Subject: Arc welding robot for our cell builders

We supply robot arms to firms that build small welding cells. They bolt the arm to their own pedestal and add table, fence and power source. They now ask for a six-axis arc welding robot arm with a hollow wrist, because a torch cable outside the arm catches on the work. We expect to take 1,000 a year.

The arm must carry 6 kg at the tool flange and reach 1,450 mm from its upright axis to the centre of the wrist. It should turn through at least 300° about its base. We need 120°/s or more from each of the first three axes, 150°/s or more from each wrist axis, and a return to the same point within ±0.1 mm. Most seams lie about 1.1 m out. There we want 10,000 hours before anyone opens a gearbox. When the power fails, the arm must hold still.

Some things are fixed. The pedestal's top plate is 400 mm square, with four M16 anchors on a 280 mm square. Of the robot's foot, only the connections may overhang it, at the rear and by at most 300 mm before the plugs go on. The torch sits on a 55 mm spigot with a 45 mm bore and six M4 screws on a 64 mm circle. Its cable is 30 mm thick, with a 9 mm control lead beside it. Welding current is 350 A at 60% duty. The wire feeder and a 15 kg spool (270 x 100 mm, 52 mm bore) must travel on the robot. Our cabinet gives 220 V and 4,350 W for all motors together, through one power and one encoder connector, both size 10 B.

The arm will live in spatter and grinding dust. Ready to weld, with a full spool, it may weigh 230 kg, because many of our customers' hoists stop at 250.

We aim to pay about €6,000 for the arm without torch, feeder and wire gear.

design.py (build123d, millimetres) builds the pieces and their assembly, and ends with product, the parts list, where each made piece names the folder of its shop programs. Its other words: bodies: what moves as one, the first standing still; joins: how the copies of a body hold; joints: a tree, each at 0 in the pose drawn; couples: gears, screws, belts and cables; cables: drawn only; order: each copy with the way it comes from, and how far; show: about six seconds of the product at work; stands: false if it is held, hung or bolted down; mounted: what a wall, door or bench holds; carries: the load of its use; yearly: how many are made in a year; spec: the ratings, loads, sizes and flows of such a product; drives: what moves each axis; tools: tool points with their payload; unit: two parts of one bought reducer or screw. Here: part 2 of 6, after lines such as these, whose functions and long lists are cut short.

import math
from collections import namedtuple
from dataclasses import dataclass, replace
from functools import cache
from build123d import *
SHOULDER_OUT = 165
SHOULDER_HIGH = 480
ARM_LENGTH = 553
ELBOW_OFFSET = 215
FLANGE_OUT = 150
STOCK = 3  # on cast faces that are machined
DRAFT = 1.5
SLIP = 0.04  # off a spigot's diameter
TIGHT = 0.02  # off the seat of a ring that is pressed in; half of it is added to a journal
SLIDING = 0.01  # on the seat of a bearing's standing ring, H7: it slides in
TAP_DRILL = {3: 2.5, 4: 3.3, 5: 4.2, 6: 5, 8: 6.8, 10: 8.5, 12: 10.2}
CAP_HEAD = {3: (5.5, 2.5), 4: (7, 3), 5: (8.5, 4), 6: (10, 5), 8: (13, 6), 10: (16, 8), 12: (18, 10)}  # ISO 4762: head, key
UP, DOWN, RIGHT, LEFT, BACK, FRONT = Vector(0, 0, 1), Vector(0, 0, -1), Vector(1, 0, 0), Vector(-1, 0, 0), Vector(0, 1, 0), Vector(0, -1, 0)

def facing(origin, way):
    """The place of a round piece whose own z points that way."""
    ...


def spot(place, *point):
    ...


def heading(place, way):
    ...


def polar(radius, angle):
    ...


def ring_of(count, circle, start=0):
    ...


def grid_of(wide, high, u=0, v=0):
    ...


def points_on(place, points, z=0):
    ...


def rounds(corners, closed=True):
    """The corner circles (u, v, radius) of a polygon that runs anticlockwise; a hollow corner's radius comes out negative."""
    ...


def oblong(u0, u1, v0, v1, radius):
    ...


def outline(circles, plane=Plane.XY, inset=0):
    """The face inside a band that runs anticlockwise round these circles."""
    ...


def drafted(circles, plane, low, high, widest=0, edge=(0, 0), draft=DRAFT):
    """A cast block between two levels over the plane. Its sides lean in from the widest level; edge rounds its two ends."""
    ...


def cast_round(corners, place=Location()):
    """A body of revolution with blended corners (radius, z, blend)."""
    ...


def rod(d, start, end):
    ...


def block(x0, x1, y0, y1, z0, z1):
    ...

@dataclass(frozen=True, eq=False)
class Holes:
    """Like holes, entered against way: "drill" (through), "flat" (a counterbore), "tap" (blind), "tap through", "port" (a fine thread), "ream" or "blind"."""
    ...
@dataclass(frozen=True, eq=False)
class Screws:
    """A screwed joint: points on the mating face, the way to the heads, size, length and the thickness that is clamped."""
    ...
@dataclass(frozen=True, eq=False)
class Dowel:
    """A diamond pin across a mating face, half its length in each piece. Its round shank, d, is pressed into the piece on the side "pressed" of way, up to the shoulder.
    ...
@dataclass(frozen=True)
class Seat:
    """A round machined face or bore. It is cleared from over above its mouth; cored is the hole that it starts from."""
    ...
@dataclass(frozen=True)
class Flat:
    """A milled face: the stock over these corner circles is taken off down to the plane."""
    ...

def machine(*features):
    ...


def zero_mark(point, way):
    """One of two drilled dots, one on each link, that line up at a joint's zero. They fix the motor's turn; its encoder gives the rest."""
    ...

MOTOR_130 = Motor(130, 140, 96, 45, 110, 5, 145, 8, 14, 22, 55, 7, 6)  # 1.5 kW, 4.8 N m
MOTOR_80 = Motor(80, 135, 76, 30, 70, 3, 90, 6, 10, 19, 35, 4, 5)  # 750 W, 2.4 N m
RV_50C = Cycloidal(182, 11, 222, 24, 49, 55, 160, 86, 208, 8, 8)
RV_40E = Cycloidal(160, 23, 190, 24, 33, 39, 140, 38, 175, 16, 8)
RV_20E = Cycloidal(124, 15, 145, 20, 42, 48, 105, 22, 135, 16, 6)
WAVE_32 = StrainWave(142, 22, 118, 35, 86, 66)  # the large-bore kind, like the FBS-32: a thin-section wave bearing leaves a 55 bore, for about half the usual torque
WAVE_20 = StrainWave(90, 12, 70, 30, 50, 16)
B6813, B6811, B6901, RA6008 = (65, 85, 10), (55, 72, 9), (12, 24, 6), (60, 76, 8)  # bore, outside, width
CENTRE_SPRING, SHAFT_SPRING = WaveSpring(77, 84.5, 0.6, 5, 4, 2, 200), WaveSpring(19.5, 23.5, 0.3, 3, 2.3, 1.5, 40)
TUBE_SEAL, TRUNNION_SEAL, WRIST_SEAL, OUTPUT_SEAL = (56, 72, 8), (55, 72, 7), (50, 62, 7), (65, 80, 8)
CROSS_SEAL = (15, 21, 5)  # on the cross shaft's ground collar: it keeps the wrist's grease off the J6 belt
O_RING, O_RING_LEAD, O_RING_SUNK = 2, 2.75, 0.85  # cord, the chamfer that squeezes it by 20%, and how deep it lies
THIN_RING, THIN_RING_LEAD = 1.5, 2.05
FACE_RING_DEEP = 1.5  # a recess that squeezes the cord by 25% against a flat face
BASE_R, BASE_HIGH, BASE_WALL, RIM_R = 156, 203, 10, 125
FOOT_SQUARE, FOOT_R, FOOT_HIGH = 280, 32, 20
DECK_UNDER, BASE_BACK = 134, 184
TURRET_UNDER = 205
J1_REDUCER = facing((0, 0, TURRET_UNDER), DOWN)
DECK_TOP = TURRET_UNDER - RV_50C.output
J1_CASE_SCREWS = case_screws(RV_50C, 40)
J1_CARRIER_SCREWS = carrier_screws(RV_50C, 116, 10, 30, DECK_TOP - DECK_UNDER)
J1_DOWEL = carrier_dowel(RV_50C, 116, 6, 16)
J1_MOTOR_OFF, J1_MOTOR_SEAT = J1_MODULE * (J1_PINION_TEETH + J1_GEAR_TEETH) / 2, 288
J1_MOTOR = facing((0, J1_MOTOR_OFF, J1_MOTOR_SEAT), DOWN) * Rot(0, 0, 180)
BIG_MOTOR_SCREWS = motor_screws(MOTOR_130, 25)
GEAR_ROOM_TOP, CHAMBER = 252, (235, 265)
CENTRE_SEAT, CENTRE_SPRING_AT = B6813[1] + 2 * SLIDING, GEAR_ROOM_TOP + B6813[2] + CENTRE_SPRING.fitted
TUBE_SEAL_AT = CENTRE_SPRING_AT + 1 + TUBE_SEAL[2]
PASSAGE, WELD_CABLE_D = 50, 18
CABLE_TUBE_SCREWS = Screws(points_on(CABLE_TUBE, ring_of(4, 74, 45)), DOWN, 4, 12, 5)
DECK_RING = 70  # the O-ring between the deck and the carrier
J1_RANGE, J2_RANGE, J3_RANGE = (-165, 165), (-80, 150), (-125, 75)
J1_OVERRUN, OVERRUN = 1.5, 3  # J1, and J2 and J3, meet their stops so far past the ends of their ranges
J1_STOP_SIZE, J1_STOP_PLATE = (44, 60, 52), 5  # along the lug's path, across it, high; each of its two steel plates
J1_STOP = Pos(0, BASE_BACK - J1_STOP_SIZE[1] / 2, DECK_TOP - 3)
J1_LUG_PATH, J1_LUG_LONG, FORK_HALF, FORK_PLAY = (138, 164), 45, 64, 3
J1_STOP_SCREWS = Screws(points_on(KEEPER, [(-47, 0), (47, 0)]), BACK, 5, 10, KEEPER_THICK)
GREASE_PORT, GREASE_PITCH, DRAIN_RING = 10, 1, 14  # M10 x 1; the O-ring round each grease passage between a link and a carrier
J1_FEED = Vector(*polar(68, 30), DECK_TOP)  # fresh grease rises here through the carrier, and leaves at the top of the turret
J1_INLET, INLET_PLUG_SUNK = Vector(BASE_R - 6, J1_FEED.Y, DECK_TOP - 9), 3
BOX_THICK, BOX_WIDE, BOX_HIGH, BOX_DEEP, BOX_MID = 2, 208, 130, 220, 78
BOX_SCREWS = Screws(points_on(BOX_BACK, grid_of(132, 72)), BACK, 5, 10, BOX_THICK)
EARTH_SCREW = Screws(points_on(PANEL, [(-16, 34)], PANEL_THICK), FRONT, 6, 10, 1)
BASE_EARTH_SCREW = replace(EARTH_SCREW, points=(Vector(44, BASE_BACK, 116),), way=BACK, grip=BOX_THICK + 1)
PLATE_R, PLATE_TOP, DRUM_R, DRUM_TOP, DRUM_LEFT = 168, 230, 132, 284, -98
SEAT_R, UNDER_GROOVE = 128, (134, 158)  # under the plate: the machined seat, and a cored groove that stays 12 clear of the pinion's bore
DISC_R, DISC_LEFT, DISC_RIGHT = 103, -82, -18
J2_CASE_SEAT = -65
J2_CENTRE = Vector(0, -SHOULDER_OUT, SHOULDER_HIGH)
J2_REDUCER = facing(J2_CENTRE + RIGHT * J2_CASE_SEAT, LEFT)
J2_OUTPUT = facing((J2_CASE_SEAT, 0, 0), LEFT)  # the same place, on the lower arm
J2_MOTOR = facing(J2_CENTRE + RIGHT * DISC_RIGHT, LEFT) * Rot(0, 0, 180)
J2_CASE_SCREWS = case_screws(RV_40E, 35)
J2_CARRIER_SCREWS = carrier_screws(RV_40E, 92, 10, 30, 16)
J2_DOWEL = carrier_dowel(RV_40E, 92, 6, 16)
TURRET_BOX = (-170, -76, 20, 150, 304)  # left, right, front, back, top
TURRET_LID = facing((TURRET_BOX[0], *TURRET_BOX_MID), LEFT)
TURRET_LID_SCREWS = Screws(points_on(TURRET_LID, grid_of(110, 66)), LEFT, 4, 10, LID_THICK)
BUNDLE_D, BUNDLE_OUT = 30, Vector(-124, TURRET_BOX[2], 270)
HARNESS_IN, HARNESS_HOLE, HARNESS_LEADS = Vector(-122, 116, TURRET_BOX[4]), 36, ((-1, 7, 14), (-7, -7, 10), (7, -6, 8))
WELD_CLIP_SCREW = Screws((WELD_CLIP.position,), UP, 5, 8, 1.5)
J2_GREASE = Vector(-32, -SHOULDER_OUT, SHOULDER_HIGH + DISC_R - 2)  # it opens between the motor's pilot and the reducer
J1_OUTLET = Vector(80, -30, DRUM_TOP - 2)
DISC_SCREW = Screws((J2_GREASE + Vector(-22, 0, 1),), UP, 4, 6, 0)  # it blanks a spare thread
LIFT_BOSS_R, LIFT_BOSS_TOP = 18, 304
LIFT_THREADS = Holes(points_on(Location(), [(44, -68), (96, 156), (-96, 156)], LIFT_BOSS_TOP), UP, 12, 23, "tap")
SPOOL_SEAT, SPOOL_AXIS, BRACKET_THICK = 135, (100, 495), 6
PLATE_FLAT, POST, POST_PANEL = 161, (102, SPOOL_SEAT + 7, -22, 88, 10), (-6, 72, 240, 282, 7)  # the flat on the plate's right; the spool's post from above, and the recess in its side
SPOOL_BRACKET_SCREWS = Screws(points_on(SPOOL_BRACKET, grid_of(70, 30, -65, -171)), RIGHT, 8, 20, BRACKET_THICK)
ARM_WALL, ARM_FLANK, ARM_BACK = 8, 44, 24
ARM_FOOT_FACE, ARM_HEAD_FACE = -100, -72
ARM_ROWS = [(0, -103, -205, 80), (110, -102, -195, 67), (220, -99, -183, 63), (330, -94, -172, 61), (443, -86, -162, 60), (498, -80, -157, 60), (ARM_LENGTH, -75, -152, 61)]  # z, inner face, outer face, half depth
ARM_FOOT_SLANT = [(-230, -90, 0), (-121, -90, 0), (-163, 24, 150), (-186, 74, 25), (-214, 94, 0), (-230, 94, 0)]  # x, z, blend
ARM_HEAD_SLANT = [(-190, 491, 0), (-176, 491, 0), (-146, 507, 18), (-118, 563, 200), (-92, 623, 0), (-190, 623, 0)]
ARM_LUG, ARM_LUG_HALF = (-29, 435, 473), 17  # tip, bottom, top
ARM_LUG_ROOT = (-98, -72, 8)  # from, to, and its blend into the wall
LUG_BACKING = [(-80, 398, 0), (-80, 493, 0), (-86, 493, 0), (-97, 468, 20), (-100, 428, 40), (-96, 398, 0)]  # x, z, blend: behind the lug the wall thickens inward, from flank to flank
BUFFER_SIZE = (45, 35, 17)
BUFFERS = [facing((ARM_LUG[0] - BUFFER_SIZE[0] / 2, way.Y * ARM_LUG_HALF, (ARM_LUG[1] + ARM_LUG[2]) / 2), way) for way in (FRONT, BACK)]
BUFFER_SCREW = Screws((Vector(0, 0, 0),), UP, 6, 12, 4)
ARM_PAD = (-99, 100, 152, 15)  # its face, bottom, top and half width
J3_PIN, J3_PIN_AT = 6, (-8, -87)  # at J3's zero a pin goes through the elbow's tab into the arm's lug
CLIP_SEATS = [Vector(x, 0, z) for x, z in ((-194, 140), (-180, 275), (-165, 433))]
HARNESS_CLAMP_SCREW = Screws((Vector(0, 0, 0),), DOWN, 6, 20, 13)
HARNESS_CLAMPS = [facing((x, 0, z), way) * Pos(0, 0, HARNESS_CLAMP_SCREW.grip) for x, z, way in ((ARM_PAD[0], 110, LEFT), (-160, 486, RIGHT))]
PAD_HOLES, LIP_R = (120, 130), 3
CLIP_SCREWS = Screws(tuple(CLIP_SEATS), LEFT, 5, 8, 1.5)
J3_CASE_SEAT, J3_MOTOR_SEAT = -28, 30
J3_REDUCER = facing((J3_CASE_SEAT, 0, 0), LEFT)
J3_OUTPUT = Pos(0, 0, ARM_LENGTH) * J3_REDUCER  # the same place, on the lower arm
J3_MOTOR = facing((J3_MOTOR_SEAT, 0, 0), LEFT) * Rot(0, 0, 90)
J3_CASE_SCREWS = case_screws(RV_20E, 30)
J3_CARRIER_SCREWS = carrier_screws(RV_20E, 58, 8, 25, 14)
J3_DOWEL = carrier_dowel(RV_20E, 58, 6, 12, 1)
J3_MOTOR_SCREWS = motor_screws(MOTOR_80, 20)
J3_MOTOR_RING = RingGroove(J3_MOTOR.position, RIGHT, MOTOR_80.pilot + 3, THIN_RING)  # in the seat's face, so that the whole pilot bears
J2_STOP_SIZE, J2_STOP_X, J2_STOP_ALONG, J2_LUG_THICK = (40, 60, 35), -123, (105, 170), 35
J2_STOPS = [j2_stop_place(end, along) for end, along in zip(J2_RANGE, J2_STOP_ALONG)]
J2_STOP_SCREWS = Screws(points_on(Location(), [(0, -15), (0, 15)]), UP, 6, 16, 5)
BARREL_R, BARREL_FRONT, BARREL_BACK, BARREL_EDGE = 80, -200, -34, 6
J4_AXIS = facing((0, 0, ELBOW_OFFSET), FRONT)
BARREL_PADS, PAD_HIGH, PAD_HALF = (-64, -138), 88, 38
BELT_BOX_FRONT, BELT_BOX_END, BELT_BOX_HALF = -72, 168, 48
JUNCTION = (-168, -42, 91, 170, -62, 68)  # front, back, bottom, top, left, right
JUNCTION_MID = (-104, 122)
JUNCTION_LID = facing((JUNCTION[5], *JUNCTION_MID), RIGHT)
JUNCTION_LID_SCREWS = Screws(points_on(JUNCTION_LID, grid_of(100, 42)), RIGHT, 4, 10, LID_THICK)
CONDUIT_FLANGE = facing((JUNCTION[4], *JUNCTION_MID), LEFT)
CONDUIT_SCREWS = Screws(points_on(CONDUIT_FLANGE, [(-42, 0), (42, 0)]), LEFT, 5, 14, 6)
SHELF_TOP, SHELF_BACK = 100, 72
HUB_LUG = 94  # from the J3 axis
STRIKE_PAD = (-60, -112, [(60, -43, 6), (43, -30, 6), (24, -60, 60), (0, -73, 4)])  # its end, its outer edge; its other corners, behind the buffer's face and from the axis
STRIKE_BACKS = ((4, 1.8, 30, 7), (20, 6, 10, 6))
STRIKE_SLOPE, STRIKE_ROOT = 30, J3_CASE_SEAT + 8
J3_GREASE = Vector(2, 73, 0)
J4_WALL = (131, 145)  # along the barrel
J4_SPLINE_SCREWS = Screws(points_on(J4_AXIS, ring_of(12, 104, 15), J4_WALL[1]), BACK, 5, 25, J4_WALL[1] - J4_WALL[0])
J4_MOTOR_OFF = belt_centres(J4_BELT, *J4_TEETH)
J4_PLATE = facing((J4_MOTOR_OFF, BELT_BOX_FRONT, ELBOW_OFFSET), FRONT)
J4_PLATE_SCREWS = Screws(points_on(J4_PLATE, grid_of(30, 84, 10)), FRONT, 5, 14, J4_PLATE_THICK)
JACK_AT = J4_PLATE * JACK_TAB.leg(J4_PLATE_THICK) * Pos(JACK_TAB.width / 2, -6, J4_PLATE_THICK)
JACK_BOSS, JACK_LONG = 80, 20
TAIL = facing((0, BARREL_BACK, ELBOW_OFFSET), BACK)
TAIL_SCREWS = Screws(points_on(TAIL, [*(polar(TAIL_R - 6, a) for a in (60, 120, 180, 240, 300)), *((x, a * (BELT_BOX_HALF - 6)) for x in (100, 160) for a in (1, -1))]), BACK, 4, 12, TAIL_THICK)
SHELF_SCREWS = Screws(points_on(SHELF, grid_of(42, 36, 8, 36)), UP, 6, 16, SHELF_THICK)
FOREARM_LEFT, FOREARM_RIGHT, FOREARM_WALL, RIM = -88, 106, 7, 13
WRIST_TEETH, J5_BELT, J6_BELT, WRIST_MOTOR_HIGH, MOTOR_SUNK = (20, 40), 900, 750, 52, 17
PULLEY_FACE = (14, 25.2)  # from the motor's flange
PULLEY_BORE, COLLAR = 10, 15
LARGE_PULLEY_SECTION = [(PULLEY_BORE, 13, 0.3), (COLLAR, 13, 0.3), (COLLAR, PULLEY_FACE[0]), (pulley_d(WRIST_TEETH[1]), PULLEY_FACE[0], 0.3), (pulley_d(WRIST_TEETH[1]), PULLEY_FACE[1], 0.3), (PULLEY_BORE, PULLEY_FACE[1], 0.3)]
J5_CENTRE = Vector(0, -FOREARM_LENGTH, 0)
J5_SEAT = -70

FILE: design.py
J5_REDUCER = facing(J5_CENTRE + RIGHT * J5_SEAT, LEFT)
J5_SPLINE = facing((J5_SEAT, 0, 0), LEFT)  # the same place, on the wrist
J5_FLANGE_SCREWS = Screws(points_on(J5_REDUCER, ring_of(12, 82, 15)), LEFT, 3, 20, WAVE_20.thick)  # button heads, set with thread locker: the J5 belt runs over them
HOUSING_SEAT, HOUSING_D, HOUSING_FLANGE = 95, 82, 98
HOUSING = facing(J5_CENTRE, RIGHT)
SUPPORT_AT, FLOAT = 91, 0.5  # the support bearing's inner side, and the room behind it: the J5 reducer alone locates the wrist
HOUSING_SECTION = [(72, 81.5, 0.5), (HOUSING_D - SLIP, 81.5, 0.5), (HOUSING_D - SLIP, HOUSING_SEAT), (HOUSING_FLANGE, HOUSING_SEAT, 0.5), (HOUSING_FLANGE, 100, 0.5), (B6811[1] + 2 * SLIDING, 100, 0.5), (B6811[1] + 2 * SLIDING, SUPPORT_AT - FLOAT), (66, SUPPORT_AT - FLOAT), (66, SUPPORT_AT - 2), (72, SUPPORT_AT - 2)]
HOUSING_SCREWS = Screws(points_on(HOUSING, ring_of(6, 91, 0), HOUSING_SEAT), RIGHT, 3, 12, 5)

# ---------------------------------------------------------------- Wrist and J6; z of the round pieces runs from the wrist centre to the flange
RING_R, RING_TOP, RING_FACE = 60, 63, 100
SIDE_ARM = (-59, -29, 52)  # outer face, inner face, radius
SIDE_ARM_STEP = (5, 11)  # behind its outer collar: deep, and how far in
TUBE_R, TUBE_TOP, BOSS_R, BOSS_FACE = 23, 30, 27.5, 81
J6_MODULE, J6_PINION_TEETH, J6_GEAR_TEETH, J6_BACKLASH = 1, 19, 95, 0.04
TUBE_OFF = J6_MODULE * (J6_PINION_TEETH + J6_GEAR_TEETH) / 2
J6_AXIS = facing((0, 0, 0), FRONT)
TUBE_AXIS = facing((TUBE_OFF, 0, 0), FRONT)
J5_CIRCLE, J5_SCREW_ANGLES = 62, (60, 80, 100, 120, 240, 260, 280, 300)  # no full ring: a straight driver passes the tube only above and below it
J5_OUTPUT_SCREWS = Screws(points_on(J5_SPLINE, [polar(J5_CIRCLE / 2, a) for a in J5_SCREW_ANGLES], -WAVE_20.long), RIGHT, 4, 20, SIDE_ARM[1] + 2 - J5_SEAT - WAVE_20.long)
J5_DOWEL = Dowel(spot(J5_SPLINE, J5_CIRCLE / 2, 0, -WAVE_20.long), RIGHT, 4, 10, spot(J5_SPLINE, 0, 0, -WAVE_20.long), 1)
MITRE_MODULE, MITRE_TEETH, MITRE_BORE, MITRE_TOE, MITRE_BACK, MITRE_ROOM = 1.5, 20, B6901[0], 10.5, 23, 34  # from the cones' apex
CROSS_AXIS = facing((TUBE_OFF, 0, 0), RIGHT) * Rot(0, 0, 180 / MITRE_TEETH)
J6_PULLEY = CROSS_AXIS * Pos(0, 0, FOREARM_RIGHT - MOTOR_SUNK - TUBE_OFF)
TRUNNION = facing((0, 0, 0), RIGHT)
CROSS_BEARINGS = (TUBE_OFF + MITRE_BACK, 96)
TRUNNION_END = CROSS_BEARINGS[1] + B6901[2]
SHAFT_SEAT, JOURNAL, TRUNNION_D = B6901[1] + SLIDING, B6901[0] + TIGHT / 2, B6811[0] + TIGHT / 2  # each bearing is tight on its turning ring only
# On each mitre shaft the bearing behind the gear locates it. A wave spring under the far one draws the shaft the way that the teeth push it, so it has no end play
MITRE_SHIM = (MITRE_BORE + 0.1, COLLAR, 0.3)  # chosen from 0.1 to 0.5, by the measured depth of the locating seat, to set the mesh
MITRE_WASHER = (3.2, 15, 1.5)
TRUNNION_START, TRUNNION_LAND = BOSS_FACE - 3, (CROSS_BEARINGS[0] + B6901[2], CROSS_BEARINGS[1] - SHAFT_SPRING.fitted)
CROSS_SEAL_AT = TRUNNION_LAND[0] + 1 + CROSS_SEAL[2]  # the shoulder that the seal's back bears on; its lip faces the gears
TRUNNION_SECTION = [(SHAFT_SEAT, TRUNNION_START, 0.3), (MITRE_ROOM - SLIP, TRUNNION_START, 0.5), (MITRE_ROOM - SLIP, BOSS_FACE), (TRUNNION_D, BOSS_FACE, 0.8), (TRUNNION_D, SUPPORT_AT + B6811[2]), (60, SUPPORT_AT + B6811[2]), (60, TRUNNION_END, 0.5),
                    (SHAFT_SEAT, TRUNNION_END, 0.3), (SHAFT_SEAT, TRUNNION_LAND[1]), (19, TRUNNION_LAND[1]), (19, CROSS_SEAL_AT), (CROSS_SEAL[1], CROSS_SEAL_AT), (CROSS_SEAL[1], TRUNNION_LAND[0], 0.5), (SHAFT_SEAT, TRUNNION_LAND[0])]
TRUNNION_SCREWS = Screws(points_on(TRUNNION, ring_of(4, 44, 45), BOSS_FACE), RIGHT, 4, 25, 16.5)
CROSS_SHAFT_END = FOREARM_RIGHT - MOTOR_SUNK + PULLEY_FACE[1] - 0.5 - TUBE_OFF
CROSS_COLLAR = (MITRE_BACK + B6901[2], CROSS_BEARINGS[1] - TUBE_OFF)  # the end screws clamp the inner rings against it, not through the balls
MITRE_END = MITRE_TOE + 0.5
CROSS_SHAFT_SECTION = [(0, MITRE_END), (JOURNAL, MITRE_END, 0.3), (JOURNAL, CROSS_COLLAR[0]), (COLLAR, CROSS_COLLAR[0], 0.5), (COLLAR, CROSS_COLLAR[1]), (JOURNAL, CROSS_COLLAR[1]), (JOURNAL, CROSS_SHAFT_END, 0.3), (0, CROSS_SHAFT_END)]
CROSS_PULLEY_SECTION = [(MITRE_BORE if d == PULLEY_BORE else d, *rest) for d, *rest in LARGE_PULLEY_SECTION]
CROSS_PULLEY_HOLES = Holes(points_on(Location(), ring_of(4, 36, 45), PULLEY_FACE[0]), DOWN, 6, PULLEY_FACE[1] - PULLEY_FACE[0], "tap through")  # for a puller
# The mitre gears and the steel pulley are warmed onto the ground shafts, 0.01 tight, so their keys can't work. At the peak's 7.2 N m a key alone would bear 80 MPa
KEY_LONG = 10
MITRE_KEY, PULLEY_KEY = (MITRE_END, MITRE_END + KEY_LONG), (CROSS_SHAFT_END - KEY_LONG, CROSS_SHAFT_END)
TUBE_BEARINGS = (MITRE_BACK, 72)
J6_PINION_FACE, J6_PINION_D = (83, 96.5), J6_MODULE * (J6_PINION_TEETH + 2)
PINION_JOURNALS = [(JOURNAL, MITRE_END, MITRE_BACK + B6901[2]), (JOURNAL, TUBE_BEARINGS[1], TUBE_BEARINGS[1] + B6901[2])]
PINION_WAIST = (B6901[0] - 0.1, PINION_JOURNALS[0][2], PINION_JOURNALS[1][1])  # the far bearing slides over it to its own journal
SPACER_SECTION = [(d, z, 0.2) for d, z in ((B6901[0] + 0.1, PINION_WAIST[1]), (COLLAR, PINION_WAIST[1]), (COLLAR, PINION_WAIST[2]), (B6901[0] + 0.1, PINION_WAIST[2]))]
PINION_SHAFT_SECTION = [(0, MITRE_END), (JOURNAL, MITRE_END, 0.3), PINION_JOURNALS[0][::2], *((d, z) for d, *ends in (PINION_WAIST, PINION_JOURNALS[1]) for z in ends),
                        (COLLAR, PINION_JOURNALS[1][2]), (COLLAR, J6_PINION_FACE[0]), (J6_PINION_D, J6_PINION_FACE[0]), (J6_PINION_D, J6_PINION_FACE[1]), (0, J6_PINION_FACE[1])]
GEAR_ROOM, GEAR_ROOM_FLOOR, J6_GEAR_D = 100, 79, J6_MODULE * (J6_GEAR_TEETH + 2)
SCREW_SHOULDER, SCISSOR_PLAY = 4, 0.2  # the length of the shoulder screws' shoulders, and the thin gear's end play under their heads
J6_GEAR_FACE, BACKLASH_GEAR_THICK, GEAR_SEAT, J6_BEARING_AT = (88, 96), SCREW_SHOULDER - SCISSOR_PLAY, 56, 124
J6_BEARING_END = J6_BEARING_AT + RA6008[2]
GEAR_JOURNAL, J6_JOURNAL = GEAR_SEAT + 0.08, RA6008[0] - SLIDING  # both faces of the gear's press fit are ground to IT6; the thin bearing is only clamped, g5 and H7
NOSE_END, CLAMP_GAP = J6_BEARING_END - 1.5, 0.2  # the clamp ring is centred on the bearing and presses on it alone
OUTPUT_GEAR_SECTION = [(GEAR_SEAT, J6_GEAR_FACE[0], 0.5), (J6_GEAR_D, J6_GEAR_FACE[0]), (J6_GEAR_D, J6_GEAR_FACE[1]), (OUTPUT_SEAL[0], J6_GEAR_FACE[1]), (OUTPUT_SEAL[0], J6_BEARING_AT, 0.8), (GEAR_SEAT, J6_BEARING_AT, 0.5)]
BACKLASH_GEAR_SECTION = [(GEAR_JOURNAL + 0.05, J6_GEAR_FACE[0] - BACKLASH_GEAR_THICK, 0.3), (J6_GEAR_D, J6_GEAR_FACE[0] - BACKLASH_GEAR_THICK), (J6_GEAR_D, J6_GEAR_FACE[0]), (GEAR_JOURNAL + 0.05, J6_GEAR_FACE[0], 0.3)]
# A scissor gear: four springs, each half in either gear, turn the thin one against the output gear with 4.7 N m; shoulder screws hold it but leave it free.
# A 3 mm pin through both keeps their teeth in line until they mesh, and is then drawn out through the grease port
SCISSOR_CIRCLE, SCISSOR_SPRING = 78, (0.9, 5, 12.5, 10.5)  # wire, outside, free and fitted length
BACKLASH_SCREWS = Screws(points_on(J6_AXIS, ring_of(4, SCISSOR_CIRCLE, 65), J6_GEAR_FACE[0]), BACK, 4, 11, SCREW_SHOULDER)
SPRING_PLACES = [Rot(0, 0, 20 + 90 * k) * Pos(SCISSOR_CIRCLE / 2, 0, J6_GEAR_FACE[0]) for k in range(4)]
SETTING_PIN = Vector(0, -SCISSOR_CIRCLE / 2, J6_GEAR_FACE[0])
# Fresh grease enters under the mitre gears, passes the pinion shaft's open bearings and the spur gears, and leaves on top of the gear case
J6_INLET, J6_GREASE = Vector(TUBE_OFF, 8, -MITRE_ROOM / 2 - 14), spot(J6_AXIS, SETTING_PIN.X, SETTING_PIN.Y, RING_TOP + 4)
OUTPUT_SEAL_AT = 106  # it runs on the output gear's hub, and keeps the grease off the crossed roller bearing
J6_ZERO = Rot(0, 0, 105)  # the way that J6's two dots face
TOOL_BORE, TOOL_SPIGOT = 45, 55  # the welding torch flange: 45 bore, 55 spigot, six M4
CABLE_BUSH = (42, 50, 2, 80)  # bore, flange, its thickness, length: it leaves the bore's mouth free for a tool's pilot
SHAFT_TOP, GEAR_JOURNAL_AT = RING_TOP - 1 + CABLE_BUSH[2], 83
OUTPUT_SHAFT_SECTION = [(TOOL_BORE, SHAFT_TOP, 0.5), (WRIST_SEAL[0], SHAFT_TOP, 0.8), (WRIST_SEAL[0], GEAR_JOURNAL_AT), (GEAR_JOURNAL, GEAR_JOURNAL_AT, 0.5), (GEAR_JOURNAL, J6_BEARING_AT + 0.3),
                        (J6_JOURNAL, J6_BEARING_AT + 0.3, 0.3), (J6_JOURNAL, J6_BEARING_END), (65, J6_BEARING_END),
                        (65, J6_BEARING_END + 1), (72, J6_BEARING_END + 1, 0.5), (72, FLANGE_OUT, 0.5), (TOOL_SPIGOT - 0.02, FLANGE_OUT), (TOOL_SPIGOT - 0.02, FLANGE_OUT + 3, 0.5), (TOOL_BORE, FLANGE_OUT + 3, 0.5)]
TOOL_SCREWS = Screws(points_on(J6_AXIS, ring_of(6, 64, 30), FLANGE_OUT), FRONT, 4, 16, 8)
TOOL_DOWEL = Dowel(spot(J6_AXIS, 32, 0, FLANGE_OUT), FRONT, 4, 10, FRONT * FLANGE_OUT)
END_FACE, NOSE_D, LOBE_R, NOSE_SCALLOP = 122, 98, 24, (20, 4)  # the scallops between the clamp ring's screws: diameter and depth
END_OUTLINE = [(TUBE_OFF, 0, LOBE_R), (0, 0, RING_R)]
END_SCREWS = Screws(points_on(J6_AXIS, [*ring_of(10, 110)[1:], (TUBE_OFF + 18, 0)], RING_FACE), FRONT, 4, 30, END_FACE - RING_FACE)
END_DOWEL = Dowel(spot(J6_AXIS, TUBE_OFF + 4, 17, RING_FACE), FRONT, 4, 10, FRONT * RING_FACE)
CLAMP_FACE = 142
CLAMP_RING_SECTION = [(72.6, J6_BEARING_END), (RA6008[1] + SLIP, J6_BEARING_END), (RA6008[1] + SLIP, NOSE_END + CLAMP_GAP, 0.3), (NOSE_D, NOSE_END + CLAMP_GAP, 0.5), (NOSE_D, CLAMP_FACE, 1), (72.6, CLAMP_FACE, 0.5)]
CLAMP_SCREWS = Screws(points_on(J6_AXIS, ring_of(6, 88), NOSE_END), FRONT, 4, 20, CLAMP_FACE - NOSE_END)
SENSOR_D, SENSOR_JOINT = 100, 178
SENSOR_SCREWS = Screws(points_on(J6_AXIS, ring_of(6, 87), SENSOR_JOINT), FRONT, 4, 25, 18)
NECK_D, NECK_START, NECK_BEND_AT, NECK_BEND_R, NECK_BEND, NOZZLE_AT, TORCH_REACH = 18, 258, 272, 70, 36, 45, 125
TORCH_END = J6_AXIS * Pos(NECK_BEND_R, 0, NECK_BEND_AT) * Rot(0, NECK_BEND, 0) * Pos(-NECK_BEND_R, 0, 0)


# ---------------------------------------------------------------- Castings: the skin as cast, the room inside, then what is machined
def carrier_bolting(rv, screws, dowel, place, face):
    """On the link that a cycloidal reducer's carrier is bolted to: the pilot, the screw holes and the dowel hole."""
    way = heading(place, DOWN)
    return [Seat(spot(place, 0, 0, face), way, rv.carrier, rv.output - face, 0.5, fit=True), screws.moved(place).clears_from_face(1), dowel.hole(1).moved(place)]


def grease_port(mouth, way, through):
    return [Seat(mouth, way, 20, over=5), Holes((mouth,), way, GREASE_PORT - GREASE_PITCH, through), Holes((mouth,), way, GREASE_PORT, 10, "port")]


def cast_on(body, radius, clear_of=None):
    """Joins a boss to the casting in hand and blends the seam, but for what lies in the plane clear_of."""
    add(body)
    seam = [edge for edge in edges(Select.NEW) if not clear_of or any(abs(clear_of.to_local_coords(edge @ t).Z) > 0.01 for t in (0, 0.5, 1))]
    fillet(seam, radius)


@cache
def base_skin():
    feet = [c for a in range(45, 360, 90) for c in ((*polar(FOOT_SQUARE / math.sqrt(2), a), FOOT_R), (*polar(FOOT_SQUARE / 2 + 162, a + 45), -160))]
    deck, (long, wide, high) = DECK_TOP + STOCK, J1_STOP_SIZE
    inner, outer, floor = J1_LUG_PATH[0] - FORK_PLAY, J1_LUG_PATH[1] + FORK_PLAY, TURRET_UNDER - J1_LUG_LONG - FORK_PLAY
    with BuildPart() as forks:
        add(drafted(oblong(-FORK_HALF, FORK_HALF, 90, BASE_BACK + 6, 4), Plane.XY, DECK_TOP - 8, DECK_TOP + high - 1, DECK_TOP - 8, (0, 3)))
        add(rod(2 * RIM_R - BASE_WALL, (0, 0, 0), (0, 0, BASE_HIGH)), mode=Mode.SUBTRACT)
        add(cast_round([(inner, floor, 3), (outer, floor, 3), (outer + 1, BASE_HIGH, 0), (inner - 1, BASE_HIGH, 0)]), mode=Mode.SUBTRACT)
    with BuildPart() as skin:
        add(cast_round([(0, -STOCK, 0), (BASE_R, -STOCK, 0), (BASE_R - 4, deck, 5), (RIM_R + 1.5, deck, 5), (RIM_R, BASE_HIGH, 4), (RIM_R - BASE_WALL, BASE_HIGH, 4), (RIM_R - BASE_WALL - 1.5, deck, 6), (0, deck, 0)]))
        cast_on(drafted(feet, Plane.XY, -STOCK, FOOT_HIGH + 2, -STOCK, (0, 4)) + drafted(oblong(-112, 112, 80, BASE_BACK + 8, 14), Plane.XY, -STOCK, DECK_TOP - 1, -STOCK, (0, 6)), 4, Plane.XY.offset(-STOCK))
        add(forks.part)
        add(drafted(oblong(-long / 2 - 1.2, long / 2 + 1.2, BASE_BACK - wide - 2, BASE_BACK + 20, 2), Plane.XY, J1_STOP.position.Z, BASE_HIGH + 1, BASE_HIGH + 1, draft=1), mode=Mode.SUBTRACT)  # the buffer's bed
    return skin.part


@cache
def base_room():
    with BuildPart() as room:
        add(cast_round([(0, -STOCK - 1, 0), (BASE_R - BASE_WALL, -STOCK - 1, 0), (BASE_R - BASE_WALL - 5, DECK_UNDER + 5, 8), (82, DECK_UNDER + 5, 4), (76, DECK_UNDER - STOCK, 4), (0, DECK_UNDER - STOCK, 0)]))
        add(drafted(oblong(-99, 99, 70, BASE_BACK - 14, 12), Plane.XY, -STOCK - 1, DECK_UNDER + 3, -STOCK - 1, (0, 6), 2))
        add(rod(22, (J1_FEED.X, J1_INLET.Y, J1_INLET.Z), J1_INLET), mode=Mode.SUBTRACT)  # a rib round the grease channel
        add(block(-130, 130, BASE_BACK, BASE_BACK + 20, -STOCK - 1, BASE_HIGH))  # the connector box's face
        add(rod(90, (0, BASE_BACK - 24, BOX_MID), (0, BASE_BACK + 1, BOX_MID)))
    return room.part


ANCHORS = Holes(points_on(Location(), grid_of(FOOT_SQUARE, FOOT_SQUARE)), DOWN, 18, FOOT_HIGH + 2)  # for M16
BASE_DOWELS = Holes(points_on(Location(), grid_of(FOOT_SQUARE + 20, FOOT_SQUARE - 64), FOOT_HIGH + 2), UP, 8, FOOT_HIGH + 2)  # for the pedestal's spring pins
TUBE_SEAT = Seat(Vector(0, 0, DECK_UNDER), DOWN, TUBE_SEAL[0], DECK_TOP - DECK_UNDER + 1, O_RING_LEAD, fit=True)
BASE_MARK = zero_mark((0, 3.5 - BASE_R, DECK_TOP - 8), FRONT)
INLET_CHANNEL = Holes((J1_INLET,), RIGHT, GREASE_PORT - GREASE_PITCH, round(J1_INLET.X - J1_FEED.X + 4), "blind")
INLET_THREAD = Holes((J1_INLET,), RIGHT, GREASE_PORT, 14, "port")
BASE_CUTS = [
    Flat(Plane((0, 0, 0), x_dir=RIGHT, z_dir=DOWN), oblong(-225, 225, -BASE_BACK - 10, 182, 25), STOCK + 1),
    Seat(Vector(0, 0, DECK_UNDER), DOWN, 168, over=STOCK + 1),
    TUBE_SEAT,
    CABLE_TUBE_SCREWS.taps,
    *carrier_bolting(RV_50C, J1_CARRIER_SCREWS, J1_DOWEL, J1_REDUCER, RV_50C.output - STOCK),
    Seat(Vector(0, 0, DECK_TOP), UP, DECK_RING + 2 * O_RING, FACE_RING_DEEP, cored=50),
    *(Seat(Vector(x, y, FOOT_HIGH), UP, 36, over=4) for x, y in grid_of(FOOT_SQUARE, FOOT_SQUARE)),
    ANCHORS,
    BASE_DOWELS,
    INLET_CHANNEL,
    INLET_THREAD,
    Seat(J1_FEED, UP, DRAIN_RING + 2 * O_RING, FACE_RING_DEEP, over=1),
    Holes((J1_FEED,), UP, 8, DECK_TOP - J1_INLET.Z, "blind"),
    BOX_SCREWS.taps,
    J1_STOP_SCREWS.taps,
    BASE_EARTH_SCREW.taps,
    BASE_MARK,
]


def make_base():
    with BuildPart() as base:
        add(base_skin())
        add(base_room(), mode=Mode.SUBTRACT)
        machine(*BASE_CUTS)
    return base.part


def j1_lug():
    """A wedge, so that each flank meets the buffer's plate flat."""
    slant = math.radians(180 - J1_RANGE[1] - J1_OVERRUN)
    half = lambda out: out * math.tan(slant) - J1_STOP_SIZE[0] / 2 / math.cos(slant)
    inner, outer = J1_LUG_PATH
    corners = [(side * half(out), -out, 3) for side, out in ((-1, outer), (1, outer), (1, inner), (-1, inner))]
    return drafted(rounds(corners), Plane.XY, TURRET_UNDER - J1_LUG_LONG, TURRET_UNDER + 2, TURRET_UNDER + 2, (2, 0), 1)

@cache
def turret_skin():
    under = TURRET_UNDER
    left, right, front, back, top = TURRET_BOX
    with BuildPart() as skin:
        add(cast_round([(0, under, 0), (PLATE_R, under, 0), (PLATE_R - 1, PLATE_TOP - 2, 5), (DRUM_R + 1, PLATE_TOP + 2, 6), (DRUM_R - 1, DRUM_TOP, 8), (0, DRUM_TOP, 0)]))
        extrude(outline(rounds([(-200, PLATE_TOP + 3, 0), (DRUM_LEFT - 1, PLATE_TOP + 3, 6), (DRUM_LEFT + 1, DRUM_TOP + 9, 0), (-200, DRUM_TOP + 9, 0)]), Plane.XZ), 200, both=True, mode=Mode.SUBTRACT)
        cast_on(drafted(oblong(-70, 70, J1_MOTOR_OFF - 68, J1_MOTOR_OFF + 69, 16), Plane.XY, under, J1_MOTOR_SEAT + STOCK, PLATE_TOP - 40, (0, 2), 1), 3, Plane.XY.offset(under))
        cast_on(drafted(rounds([(30, -150, 10), (104, -116, 40), (150, -42, 10), (60, -60, 10)]), Plane.XY, under + 1, DRUM_TOP + 3, under, (0, 6)), 2.5)
        cast_on(drafted(oblong(*POST), Plane.XY, under + 1, 354, under, (0, 5)), 4)
        add(drafted(oblong(left - 5, right, front, back, 8), Plane.XY, under, top, under, (0, 5)))
        add(drafted(oblong(right - 6, -62, 90, back - 8, 3), Plane.XY, under + 1, DRUM_TOP - 2, under))  # fills the slit between the box and the motor's boss
        add(drafted(oblong(PLATE_FLAT + STOCK, PLATE_R + 20, -70, 70, 3), Plane.XY, under - 1, PLATE_TOP + 2, PLATE_TOP + 2), mode=Mode.SUBTRACT)
        front_eye, *rear_eyes = LIFT_THREADS.points
        cast_on(cast_round([(0, -24, 0), (LIFT_BOSS_R, -24, 0), (LIFT_BOSS_R - 1, 2, 0), (0, 2, 0)], Pos(front_eye)), 2)
        for x, y, _ in rear_eyes:  # each on a rib from the motor's boss
            add(drafted([(x, y, 12), (0.6 * x, y - 16, 12)], Plane.XY, under, J1_MOTOR_SEAT - 4, under, (0, 2), 1))
            add(cast_round([(0, under, 0), (LIFT_BOSS_R + 2, under, 0), (LIFT_BOSS_R - 1, LIFT_BOSS_TOP + 2, 0), (0, LIFT_BOSS_TOP + 2, 0)], Pos(x, y, 0)))
        # the shoulder: a web that leans forward and carries the J2 disc
        web = [(-SHOULDER_OUT, SHOULDER_HIGH, DISC_R - 1.5), (-150, 222, 8), (-40, 222, 8)]
        with BuildPart(mode=Mode.PRIVATE) as shoulder:
            loft([outline(oblong(DISC_LEFT + 3 - spread, DISC_RIGHT - 3 + 2 * spread, -300, 0, 0), Plane.XY.offset(z)) for z, spread in ((under, 6), (SHOULDER_HIGH + DISC_R, -1))], ruled=True)
            extrude(outline(web, Plane.YZ), 200, both=True, mode=Mode.INTERSECT)
            fillet([e for f in shoulder.faces().filter_by(lambda f: abs(f.normal_at().X) > 0.9) for e in f.edges()], 6)
        cast_on(shoulder.part, 4)
        crown = [(0, DISC_LEFT - 8, 0), (DISC_R, DISC_LEFT - 1, 5), (DISC_R, DISC_RIGHT + 1, 7), (0, DISC_RIGHT + 8, 0)]
        add(cast_round(crown, facing(J2_CENTRE, RIGHT)))
        add(Solid.make_cone(SEAT_R - 1, SEAT_R - 2, STOCK, Plane((0, 0, under), z_dir=DOWN)))
        cast_on(j1_lug(), 2.5)
        wide, long, _ = J2_STOP_SIZE
        for place in J2_STOPS:
            add(drafted(oblong(-long / 2 - 4, long / 2 + 4, -J2_LUG_THICK, 0, 4), Plane.YZ, -wide / 2 - 3, DISC_LEFT + 18 - J2_STOP_X, edge=(3, 3), draft=0).moved(place))
    return skin.part


@cache
def turret_room():
    under = TURRET_UNDER - STOCK - 1
    left, right, front, back, top = TURRET_BOX
    with BuildPart() as room:
        add(cast_round([(0, under, 0), (88, under, 0), (87, TURRET_UNDER + 10, 2), (80, TURRET_UNDER + 10, 2), (78, GEAR_ROOM_TOP - STOCK, 4), (0, GEAR_ROOM_TOP - STOCK, 0)]))
        inner, outer = UNDER_GROOVE
        with BuildPart(mode=Mode.PRIVATE) as groove:
            add(cast_round([(inner, under, 0), (outer, under, 0), (outer - 2, PLATE_TOP - 11, 5), (inner + 2, PLATE_TOP - 11, 5)]))
            add([block(-40, 40, -PLATE_R, 0, under, PLATE_TOP), block(100, PLATE_R, -56, 56, under, PLATE_TOP)], mode=Mode.SUBTRACT)  # the plate is solid over the J1 lug and behind its flat
        add(groove.part)
        add(rod(PASSAGE, (0, 0, GEAR_ROOM_TOP - 6), (0, 0, DRUM_TOP + 1)))
        # a chamber round the gears keeps the drum's walls even; it is shot-blasted and sealed with oil-proof primer, like any cast gear case
        with BuildPart(mode=Mode.PRIVATE) as chamber:
            add(cast_round([(58, CHAMBER[0], 0), (DRUM_R - 13, CHAMBER[0], 8), (DRUM_R - 13, CHAMBER[1], 8), (58, CHAMBER[1], 6)]))
            split(bisect_by=Plane.YZ.offset(right), keep=Keep.TOP)
            add(drafted(oblong(-54, 54, 80, J1_MOTOR_OFF + 54, 12), Plane.XY, CHAMBER[0] + 1, CHAMBER[1] - 1, CHAMBER[0], (6, 6)))
        add(chamber.part)
    return room.part


@cache
def turret_cored():
    left, right, front, back, top = TURRET_BOX
    with BuildPart() as cored:
        add(cast_round([(0, -100, 0), (77, -100, 0), (77, -43, 3), (51, -43, 3), (51, 0, 0), (0, 0, 0)], facing(J2_CENTRE, RIGHT)))
        add(drafted(rounds([(-152, 300, 12), (-62, 300, 12), (-76, 396, 12), (-196, 366, 12)]), Plane.YZ, DISC_LEFT + 20, 10, 10, (6, 0), 3))
        add(drafted(oblong(front + 13, back - 13, 233, top - 13, 14), Plane.YZ, left - 10, right - 14, left - 10, (0, 6), 1))
        add(rod(BUNDLE_D + 6, BUNDLE_OUT + FRONT * 6, BUNDLE_OUT + BACK * 30))
    return cored.part


J2_PILOT = Seat(J2_MOTOR.position, RIGHT, MOTOR_130.pilot, 23, O_RING_LEAD, cored=98, fit=True)
TURRET_JIGGED = [WELD_CLIP_SCREW.taps, *(J2_STOP_SCREWS.moved(place).taps for place in J2_STOPS),
                 zero_mark((0, 0.5 - J1_LUG_PATH[1], TURRET_UNDER - J1_LUG_LONG + 6), FRONT), zero_mark(J2_CENTRE + Vector(DISC_LEFT + 10, -DISC_R, 0), FRONT)]
TURRET_CUTS = [
    Seat(Vector(0, 0, TURRET_UNDER), DOWN, 2 * SEAT_R, over=STOCK + 1, cored=170),
    Seat(Vector(0, 0, TURRET_UNDER), DOWN, RV_50C.spigot, RV_50C.back + 2, O_RING_LEAD, cored=150, fit=True),
    Seat(Vector(0, 0, TURRET_UNDER + RV_50C.back + 2), DOWN, 166, GEAR_ROOM_TOP - TURRET_UNDER - RV_50C.back - 2, cored=150),
    Seat(Vector(0, 0, GEAR_ROOM_TOP), DOWN, 150, over=STOCK + 1, cored=PASSAGE - 4),
    Seat(Vector(0, 0, GEAR_ROOM_TOP), DOWN, CENTRE_SEAT, CENTRE_SPRING_AT - GEAR_ROOM_TOP, 1, cored=PASSAGE - 4, fit=True),
    Seat(Vector(0, 0, CENTRE_SPRING_AT), DOWN, TUBE_SEAL[1], TUBE_SEAL_AT - CENTRE_SPRING_AT, 1, cored=PASSAGE - 4, fit=True),
    Seat(Vector(0, 0, TUBE_SEAL_AT), DOWN, 60, 13, cored=PASSAGE - 4),
    J1_CASE_SCREWS.moved(J1_REDUCER).taps,
    Flat(Plane((0, J1_MOTOR_OFF, J1_MOTOR_SEAT)), oblong(-72, 72, -70, 72, 10), STOCK + 1),
    Seat(J1_MOTOR.position, UP, MOTOR_130.pilot, MOTOR_130.pilot_high + 1, O_RING_LEAD, fit=True),
    Seat(J1_MOTOR.position + DOWN * (MOTOR_130.pilot_high + 1), UP, 50, J1_MOTOR_SEAT - MOTOR_130.pilot_high - TURRET_UNDER - RV_50C.back - 3),
    BIG_MOTOR_SCREWS.moved(J1_MOTOR).taps,
    Seat(HARNESS_IN, UP, HARNESS_HOLE, 16, 1.5, 1),
    *grease_port(J1_OUTLET, UP, 32),
    *grease_port(J2_GREASE, UP, 48),
    Seat(DISC_SCREW.points[0], UP, 10, over=3),
    DISC_SCREW.taps,
    *(Seat(p, UP, 2 * LIFT_BOSS_R + 2, over=3) for p in LIFT_THREADS.points),
    LIFT_THREADS,
    Seat(J2_CENTRE + RIGHT * DISC_LEFT, LEFT, 2 * DISC_R + 6, over=9, cored=150),
    Seat(J2_CENTRE + RIGHT * DISC_LEFT, LEFT, RV_40E.flange + 1, J2_CASE_SEAT - DISC_LEFT, 0.5, cored=150),
    Seat(J2_REDUCER.position, LEFT, RV_40E.spigot, RV_40E.back + 2, O_RING_LEAD, cored=98, fit=True),
    J2_CASE_SCREWS.moved(J2_REDUCER).taps,
    Flat(Plane(TURRET_LID), oblong(-78, 78, -56, 72, 10), 6),
    TURRET_LID_SCREWS.taps,
    Seat(J2_MOTOR.position, RIGHT, 2 * DISC_R + 6, over=9, cored=98),
    J2_PILOT,
    BIG_MOTOR_SCREWS.moved(J2_MOTOR).taps,
    Flat(Plane((SPOOL_SEAT, 0, 0), x_dir=BACK, z_dir=RIGHT), oblong(-34, 100, 293, 366, 10), 8),
    SPOOL_BRACKET_SCREWS.taps,
    Flat(Plane.YZ.offset(SPOOL_SEAT + 2), oblong(*POST_PANEL), 5),
    Flat(Plane.YZ.offset(PLATE_FLAT), oblong(-64, 64, TURRET_UNDER - 14, PLATE_TOP + 14, 11), 2 * STOCK + 1),
    Holes((Vector(PLATE_FLAT, 0, TURRET_UNDER + 11),), RIGHT, 6, 10, "tap"),
]


def make_turret():
    with BuildPart() as turret:
        add(turret_skin())
        add(turret_room(), mode=Mode.SUBTRACT)
        add(turret_cored(), mode=Mode.SUBTRACT)
        machine(*TURRET_CUTS, *TURRET_JIGGED)
    return turret.part


def arm_body(wall):
    """The six-sided beam with round ends, or with a wall the room inside it; crowned across y = 0 for draft."""
    def corners(z, inner, outer, half):
        floor = inner - wall * (2.5 if z < 50 or z > ARM_LENGTH - 20 else 1)
        crown = math.tan(math.radians(DRAFT))
        return [(floor, 0, 0), (floor - half * crown, half - wall, 5), (inner - ARM_FLANK + wall / 3, half - 1 - wall, 12 - wall / 2), (outer + wall + ARM_BACK * crown, ARM_BACK - wall / 2, 12 - wall / 2), (outer + wall, 0, 0)]

    with BuildPart() as body:
        loft([outline(rounds([*corners(*row), *((x, -y, r) for x, y, r in corners(*row)[-2:0:-1])]), Plane.XY.offset(row[0])) for row in ARM_ROWS])
        for row, way in ((ARM_ROWS[0], LEFT), (ARM_ROWS[-1], RIGHT)):
            revolve(outline(rounds(corners(*row)), Plane.XY.offset(row[0])), Axis((0, 0, row[0]), way), 180)
    return body.part


@cache
def arm_skin():
    with BuildPart() as skin:
        add(arm_body(0))
        for z, face, radius in ((0, ARM_FOOT_FACE, 77), (ARM_LENGTH, ARM_HEAD_FACE, 59)):
            add(cast_round([(0, face - 10, 0), (radius, face - 10, 0), (radius, face + 2, 1), (0, face + 7, 0)], facing((0, 0, z), RIGHT)))
        add([Solid.make_cone(7, 9, 5.5, Plane(p, z_dir=RIGHT)) for p in (*CLIP_SEATS, *HARNESS_CLAMP_SCREW.moved(HARNESS_CLAMPS[1]).heads)])
        sunk, foot, blend = ARM_LUG_ROOT
        add(drafted(oblong(sunk, foot, *ARM_LUG[1:], 2), Plane.XZ, -ARM_LUG_HALF, ARM_LUG_HALF))
        fillet(edges(Select.NEW).filter_by_position(Axis.Z, ARM_LUG[1] + 1, ARM_LUG[2]), blend)  # but for the lug's underside, where a drill passes
        add(drafted(oblong(sunk, *ARM_LUG, 6), Plane.XZ, -ARM_LUG_HALF, ARM_LUG_HALF, 0, (3, 1)))
        face, bottom, top, half = ARM_PAD
        add(drafted(oblong(face - 8, face, bottom, top, 2), Plane.XZ, -half, half, 0, (1, 1)))
    return skin.part


J2_BOLT_FACE = J2_CASE_SEAT - RV_40E.output - J2_CARRIER_SCREWS.grip
J3_BOLT_FACE = J3_CASE_SEAT - RV_20E.output - J3_CARRIER_SCREWS.grip


@cache
def arm_room():
    with BuildPart() as room:
        add(arm_body(ARM_WALL))
        for z, face, radius in ((0, J2_BOLT_FACE, 57), (ARM_LENGTH, J3_BOLT_FACE, 40)):  # a boss under each ring of screws
            add(cast_round([(0, -16, 0), (radius + 7, -16, 0), (radius, 2, 3), (0, 2, 0)], facing((face, 0, z), LEFT)), mode=Mode.SUBTRACT)
        add([Solid.make_cone(9, 12, 8, Plane(place.position, z_dir=heading(place, DOWN))) for place in HARNESS_CLAMPS], mode=Mode.SUBTRACT)  # the clamps' seats
        extrude(outline(rounds(LUG_BACKING), Plane.XZ), 100, both=True, mode=Mode.SUBTRACT)
    return room.part


@cache
def arm_casting():
    """A slant opens each end; its lips are rounded for the harness."""
    with BuildPart() as arm:
        add(arm_skin())
        add(arm_room(), mode=Mode.SUBTRACT)
        for slant in (ARM_FOOT_SLANT, ARM_HEAD_SLANT):
            extrude(outline(rounds(slant), Plane.XZ), 100, both=True, mode=Mode.SUBTRACT)
            fillet(arm.edges(Select.NEW), LIP_R)
    return arm.part


ARM_TOOLING = Holes(tuple(Vector(x, 0, p.Z) for x, p in zip((ARM_PAD[0], -95, -85), CLIP_SEATS)), RIGHT, TAP_DRILL[CLIP_SCREWS.size], 16)  # in line with the clips' holes, to bolt it down by
ARM_DRAINS = [Vector(J2_BOLT_FACE, 0, 0), Vector(J3_BOLT_FACE, 0, ARM_LENGTH)]  # spent grease leaves on the axis of each reducer
CARRIER_FACES = [spot(J2_OUTPUT, 0, 0, RV_40E.output), spot(J3_OUTPUT, 0, 0, RV_20E.output)]
DRAIN_RING_SEATS = [Seat(face, RIGHT, DRAIN_RING + 2 * O_RING, FACE_RING_DEEP, over=1) for face in CARRIER_FACES]
ARM_FOOT_CUTS = [Seat(Vector(ARM_FOOT_FACE, 0, 0), RIGHT, 162, over=8), *carrier_bolting(RV_40E, J2_CARRIER_SCREWS, J2_DOWEL, J2_OUTPUT, J2_CASE_SEAT - ARM_FOOT_FACE), DRAIN_RING_SEATS[0]]
ARM_HEAD_CUTS = [Seat(Vector(ARM_HEAD_FACE, 0, ARM_LENGTH), RIGHT, 126, over=8), *carrier_bolting(RV_20E, J3_CARRIER_SCREWS, J3_DOWEL, J3_OUTPUT, J3_CASE_SEAT - ARM_HEAD_FACE), DRAIN_RING_SEATS[1]]
ARM_BOLTS = [J2_CARRIER_SCREWS.moved(J2_OUTPUT), J3_CARRIER_SCREWS.moved(J3_OUTPUT)]
ARM_EARTH_SCREW = replace(EARTH_SCREW, points=(Vector(J2_BOLT_FACE, 0, 23),), way=LEFT)
ARM_BACK_CUTS = [
    Holes((ARM_EARTH_SCREW.points[0] + LEFT * 56,), LEFT, 18, 56, "flat"),
    ARM_EARTH_SCREW.taps,
    *(Holes(tuple(p + LEFT * 56 for p in [*screws.heads, drain]), LEFT, CAP_HEAD[screws.size][0] + 2, 56, "flat") for screws, drain in zip(ARM_BOLTS, ARM_DRAINS)),
    Holes(tuple(ARM_DRAINS), LEFT, GREASE_PORT - GREASE_PITCH, 28),
    Holes(tuple(ARM_DRAINS), LEFT, GREASE_PORT, 10, "port"),
]
ARM_JIGGED = [*(BUFFER_SCREW.moved(place).taps for place in BUFFERS), *(HARNESS_CLAMP_SCREW.moved(place).clears for place in HARNESS_CLAMPS),
              Holes(tuple(Vector(ARM_PAD[0], 0, z) for z in PAD_HOLES), RIGHT, ARM_TOOLING.d, 6, "blind"), zero_mark((ARM_FOOT_FACE - 14, -ARM_ROWS[0][3], 0), FRONT), Holes((Vector(ARM_LUG[0], J3_PIN_AT[0], ARM_LENGTH + J3_PIN_AT[1]),), RIGHT, J3_PIN, 12, "blind")]
ARM_CUTS = [*ARM_FOOT_CUTS, *ARM_HEAD_CUTS, *ARM_BACK_CUTS, CLIP_SCREWS.taps_through(11), ARM_TOOLING, *ARM_JIGGED]


def make_lower_arm():
    with BuildPart() as arm:
        add(arm_casting())
        machine(*ARM_CUTS)
    return arm.part


@cache
def elbow_skin():
    front, back, bottom, top, left, right = JUNCTION
    with BuildPart() as skin:
        add(cast_round([(0, -BARREL_BACK - STOCK, 0), (BARREL_R - BARREL_EDGE, -BARREL_BACK - STOCK, 0), (BARREL_R, -BARREL_BACK + BARREL_EDGE, 8), (BARREL_R, -BARREL_FRONT + STOCK - 1, 0), (0, -BARREL_FRONT + STOCK + 1, 0)], J4_AXIS))
        for y in BARREL_PADS:
            cast_on(drafted(oblong(y - 9, y + 9, ELBOW_OFFSET + 50, ELBOW_OFFSET + PAD_HIGH, 4), Plane.YZ, -PAD_HALF, PAD_HALF, 0, (2, 2)), 2.5)
        cast_on(drafted(oblong(BELT_BOX_FRONT - 6, BARREL_BACK + 6, ELBOW_OFFSET - BELT_BOX_HALF - 3, ELBOW_OFFSET + BELT_BOX_HALF + 3, 6), Plane.YZ, 40, BELT_BOX_END, 0, (0, 4), 1), 2)
        cast_on(drafted(oblong(front, back, bottom, top + 20, 10), Plane.YZ, left - STOCK, right + STOCK, 0, (3, 3)), 2)
        neck = [(0, 0, 75), *rounds([(75, 0, 0), (SHELF_BACK, SHELF_TOP + 4, 6), (-34, SHELF_TOP + 4, 8), (-46, 170, 8), (-190, 170, 8), (-186, 124, 24), (-55, -50, 0)], False)]
        add(drafted(neck, Plane.YZ, J3_CASE_SEAT + 1, 44, 0, (4, 5)))
        (tip, outer, others), struck = STRIKE_PAD, ARM_LUG_HALF + BUFFER_SIZE[2]
        for side, end, (edge, corner, level, blend) in zip((1, -1), J3_RANGE, STRIKE_BACKS):
            corners = [(side * (struck + u), v, r) for u, v, r in [(0, outer, 1.8), (edge, outer, corner), *others][::side]]
            pad = drafted(rounds(corners), Plane.YZ, tip, STRIKE_ROOT, STRIKE_ROOT, (0, 0), 1)
            slope = Plane((tip, side * (struck + level), 0), z_dir=(*polar(1, -side * STRIKE_SLOPE), 0))
            cast_on(pad.split(slope).rotate(Axis.X, side * OVERRUN - end), blend)
        add(cast_round([(0, J3_CASE_SEAT - STOCK, 0), (74.5, J3_CASE_SEAT - STOCK, 0), (76, 0, 0), (74, 26, 10), (64, 58, 3), (0, 58, 0)], facing((0, 0, 0), RIGHT)))
        add(drafted(oblong(-24, 4, -HUB_LUG - STOCK, -60, 5), Plane.YZ, -20, 14, 0, (2, 2)))
        add(drafted([(JACK_AT.position.Y, JACK_AT.position.Z, 9), (BELT_BOX_FRONT, JACK_AT.position.Z + 3, 9)], Plane.YZ, 40, JACK_BOSS + 2, 40))
    return skin.part


@cache
def elbow_room():
    front, back, bottom, top, left, right = JUNCTION
    with BuildPart() as room:
        add(cast_round([(0, 10, 0), (63, 10, 0), (63, 50, 6), (70, 58, 6), (70, J4_WALL[0] - STOCK, 4), (44, J4_WALL[0] - STOCK, 2), (44, J4_WALL[1] + STOCK, 2), (56, J4_WALL[1] + STOCK, 2), (56, 172, 2), (70, 172, 2), (70, 215, 0), (0, 215, 0)], J4_AXIS))
        add(drafted([(0, 0, 50), (J4_MOTOR_OFF, 0, 35)], Plane(J4_AXIS), 10, -BELT_BOX_FRONT - 8, 10, (0, 3), 0.5))
        add(drafted(oblong(JUNCTION_MID[0] - 45, JUNCTION_MID[0] + 45, JUNCTION_MID[1] - 19, JUNCTION_MID[1] + 19, 11), Plane.YZ, left + 10, right + 10, right + 10, (4, 0), 0.5))
        add(rod(BUNDLE_D + 2, (left - 10, *JUNCTION_MID), (left + 20, *JUNCTION_MID)))
        add(drafted(rounds([(-176, 82, 6), (-104, 2, 6), (-70, 48, 6), (-40, 82, 6)]), Plane.YZ, -16, 33, 0, (4, 4), 1))
        add(cast_round([(0, -40, 0), (58, -40, 0), (58, -14, 2), (50, -14, 2), (48, 12, 5), (31, 12, 2), (31, J3_MOTOR_SEAT + STOCK, 2), (52, J3_MOTOR_SEAT + STOCK, 2), (53, 70, 0), (0, 70, 0)], facing((0, 0, 0), RIGHT)))
    return room.part


J4_WALL_BACK = Seat(spot(J4_AXIS, 0, 0, J4_WALL[0]), BACK, 120, over=STOCK + 1, cored=93)
ELBOW_JIGGED = [Holes((Vector(14, *J3_PIN_AT),), RIGHT, J3_PIN, 34), zero_mark((0, BARREL_FRONT + 8, ELBOW_OFFSET + BARREL_R), UP)]
ELBOW_CUTS = [
    Seat(J3_REDUCER.position, LEFT, 156, over=STOCK + 1, cored=110),
    Seat(J3_REDUCER.position, LEFT, RV_20E.spigot, RV_20E.back + 2, THIN_RING_LEAD, cored=94, fit=True),
    J3_CASE_SCREWS.moved(J3_REDUCER).taps,
    Flat(Plane((16, 0, 0), x_dir=BACK, z_dir=LEFT), oblong(-40, 20, HUB_LUG, HUB_LUG + 24, 11), 38),
    Flat(Plane(CONDUIT_FLANGE), oblong(-74, 74, -34, 42, 10), STOCK + 1),
    CONDUIT_SCREWS.taps_through(11),
    Seat(J3_MOTOR.position, RIGHT, 112, over=30, cored=58),
    Seat(J3_MOTOR.position, RIGHT, MOTOR_80.pilot, 20, 0.3, cored=58, fit=True),
    J3_MOTOR_RING,
    J3_MOTOR_SCREWS.moved(J3_MOTOR).taps,
    Flat(Plane(JUNCTION_LID), oblong(-70, 70, -38, 29, 6), STOCK + 1),
    JUNCTION_LID_SCREWS.taps,
    Seat(Vector(JACK_BOSS, JACK_AT.position.Y, JACK_AT.position.Z), RIGHT, 14, over=3),
    Flat(Plane(TAIL), oblong(-110, 195, -108, 108, 25), 7),
    J4_WALL_BACK,
    TAIL_SCREWS.taps,
    Seat(spot(J4_AXIS, 0, 0, -BARREL_FRONT), FRONT, 168, over=STOCK + 1, cored=136),
    Seat(spot(J4_AXIS, 0, 0, -BARREL_FRONT), FRONT, WAVE_32.flange + 4, 30, 0.5, cored=108),
    Seat(spot(J4_AXIS, 0, 0, -BARREL_FRONT - 30), FRONT, WAVE_32.spline, -BARREL_FRONT - 30 - J4_WALL[1], 0.5, cored=84, fit=True),
    Seat(spot(J4_AXIS, 0, 0, J4_WALL[1]), FRONT, 93, J4_WALL[1] - J4_WALL[0] + 1, cored=84),
    J4_SPLINE_SCREWS.clears_from_face(1),
    Flat(Plane.YZ.offset(J4_MOTOR_OFF - 36), oblong(BELT_BOX_FRONT - 23, BELT_BOX_FRONT, ELBOW_OFFSET - 64, ELBOW_OFFSET + 64, 11), 84),
    Seat(J4_PLATE.position + BACK * 9, BACK, 40, 11),
    J4_PLATE_SCREWS.taps,
    Flat(Plane((0, 0, SHELF_TOP)), oblong(-40, 56, 0, 84, 10), 5),
    SHELF_SCREWS.taps,
    *grease_port(J3_GREASE, BACK, 28),
]


def make_elbow():
    with BuildPart() as elbow:
        add(elbow_skin())
        add(elbow_room(), mode=Mode.SUBTRACT)
        machine(*ELBOW_CUTS, *ELBOW_JIGGED)
    return elbow.part
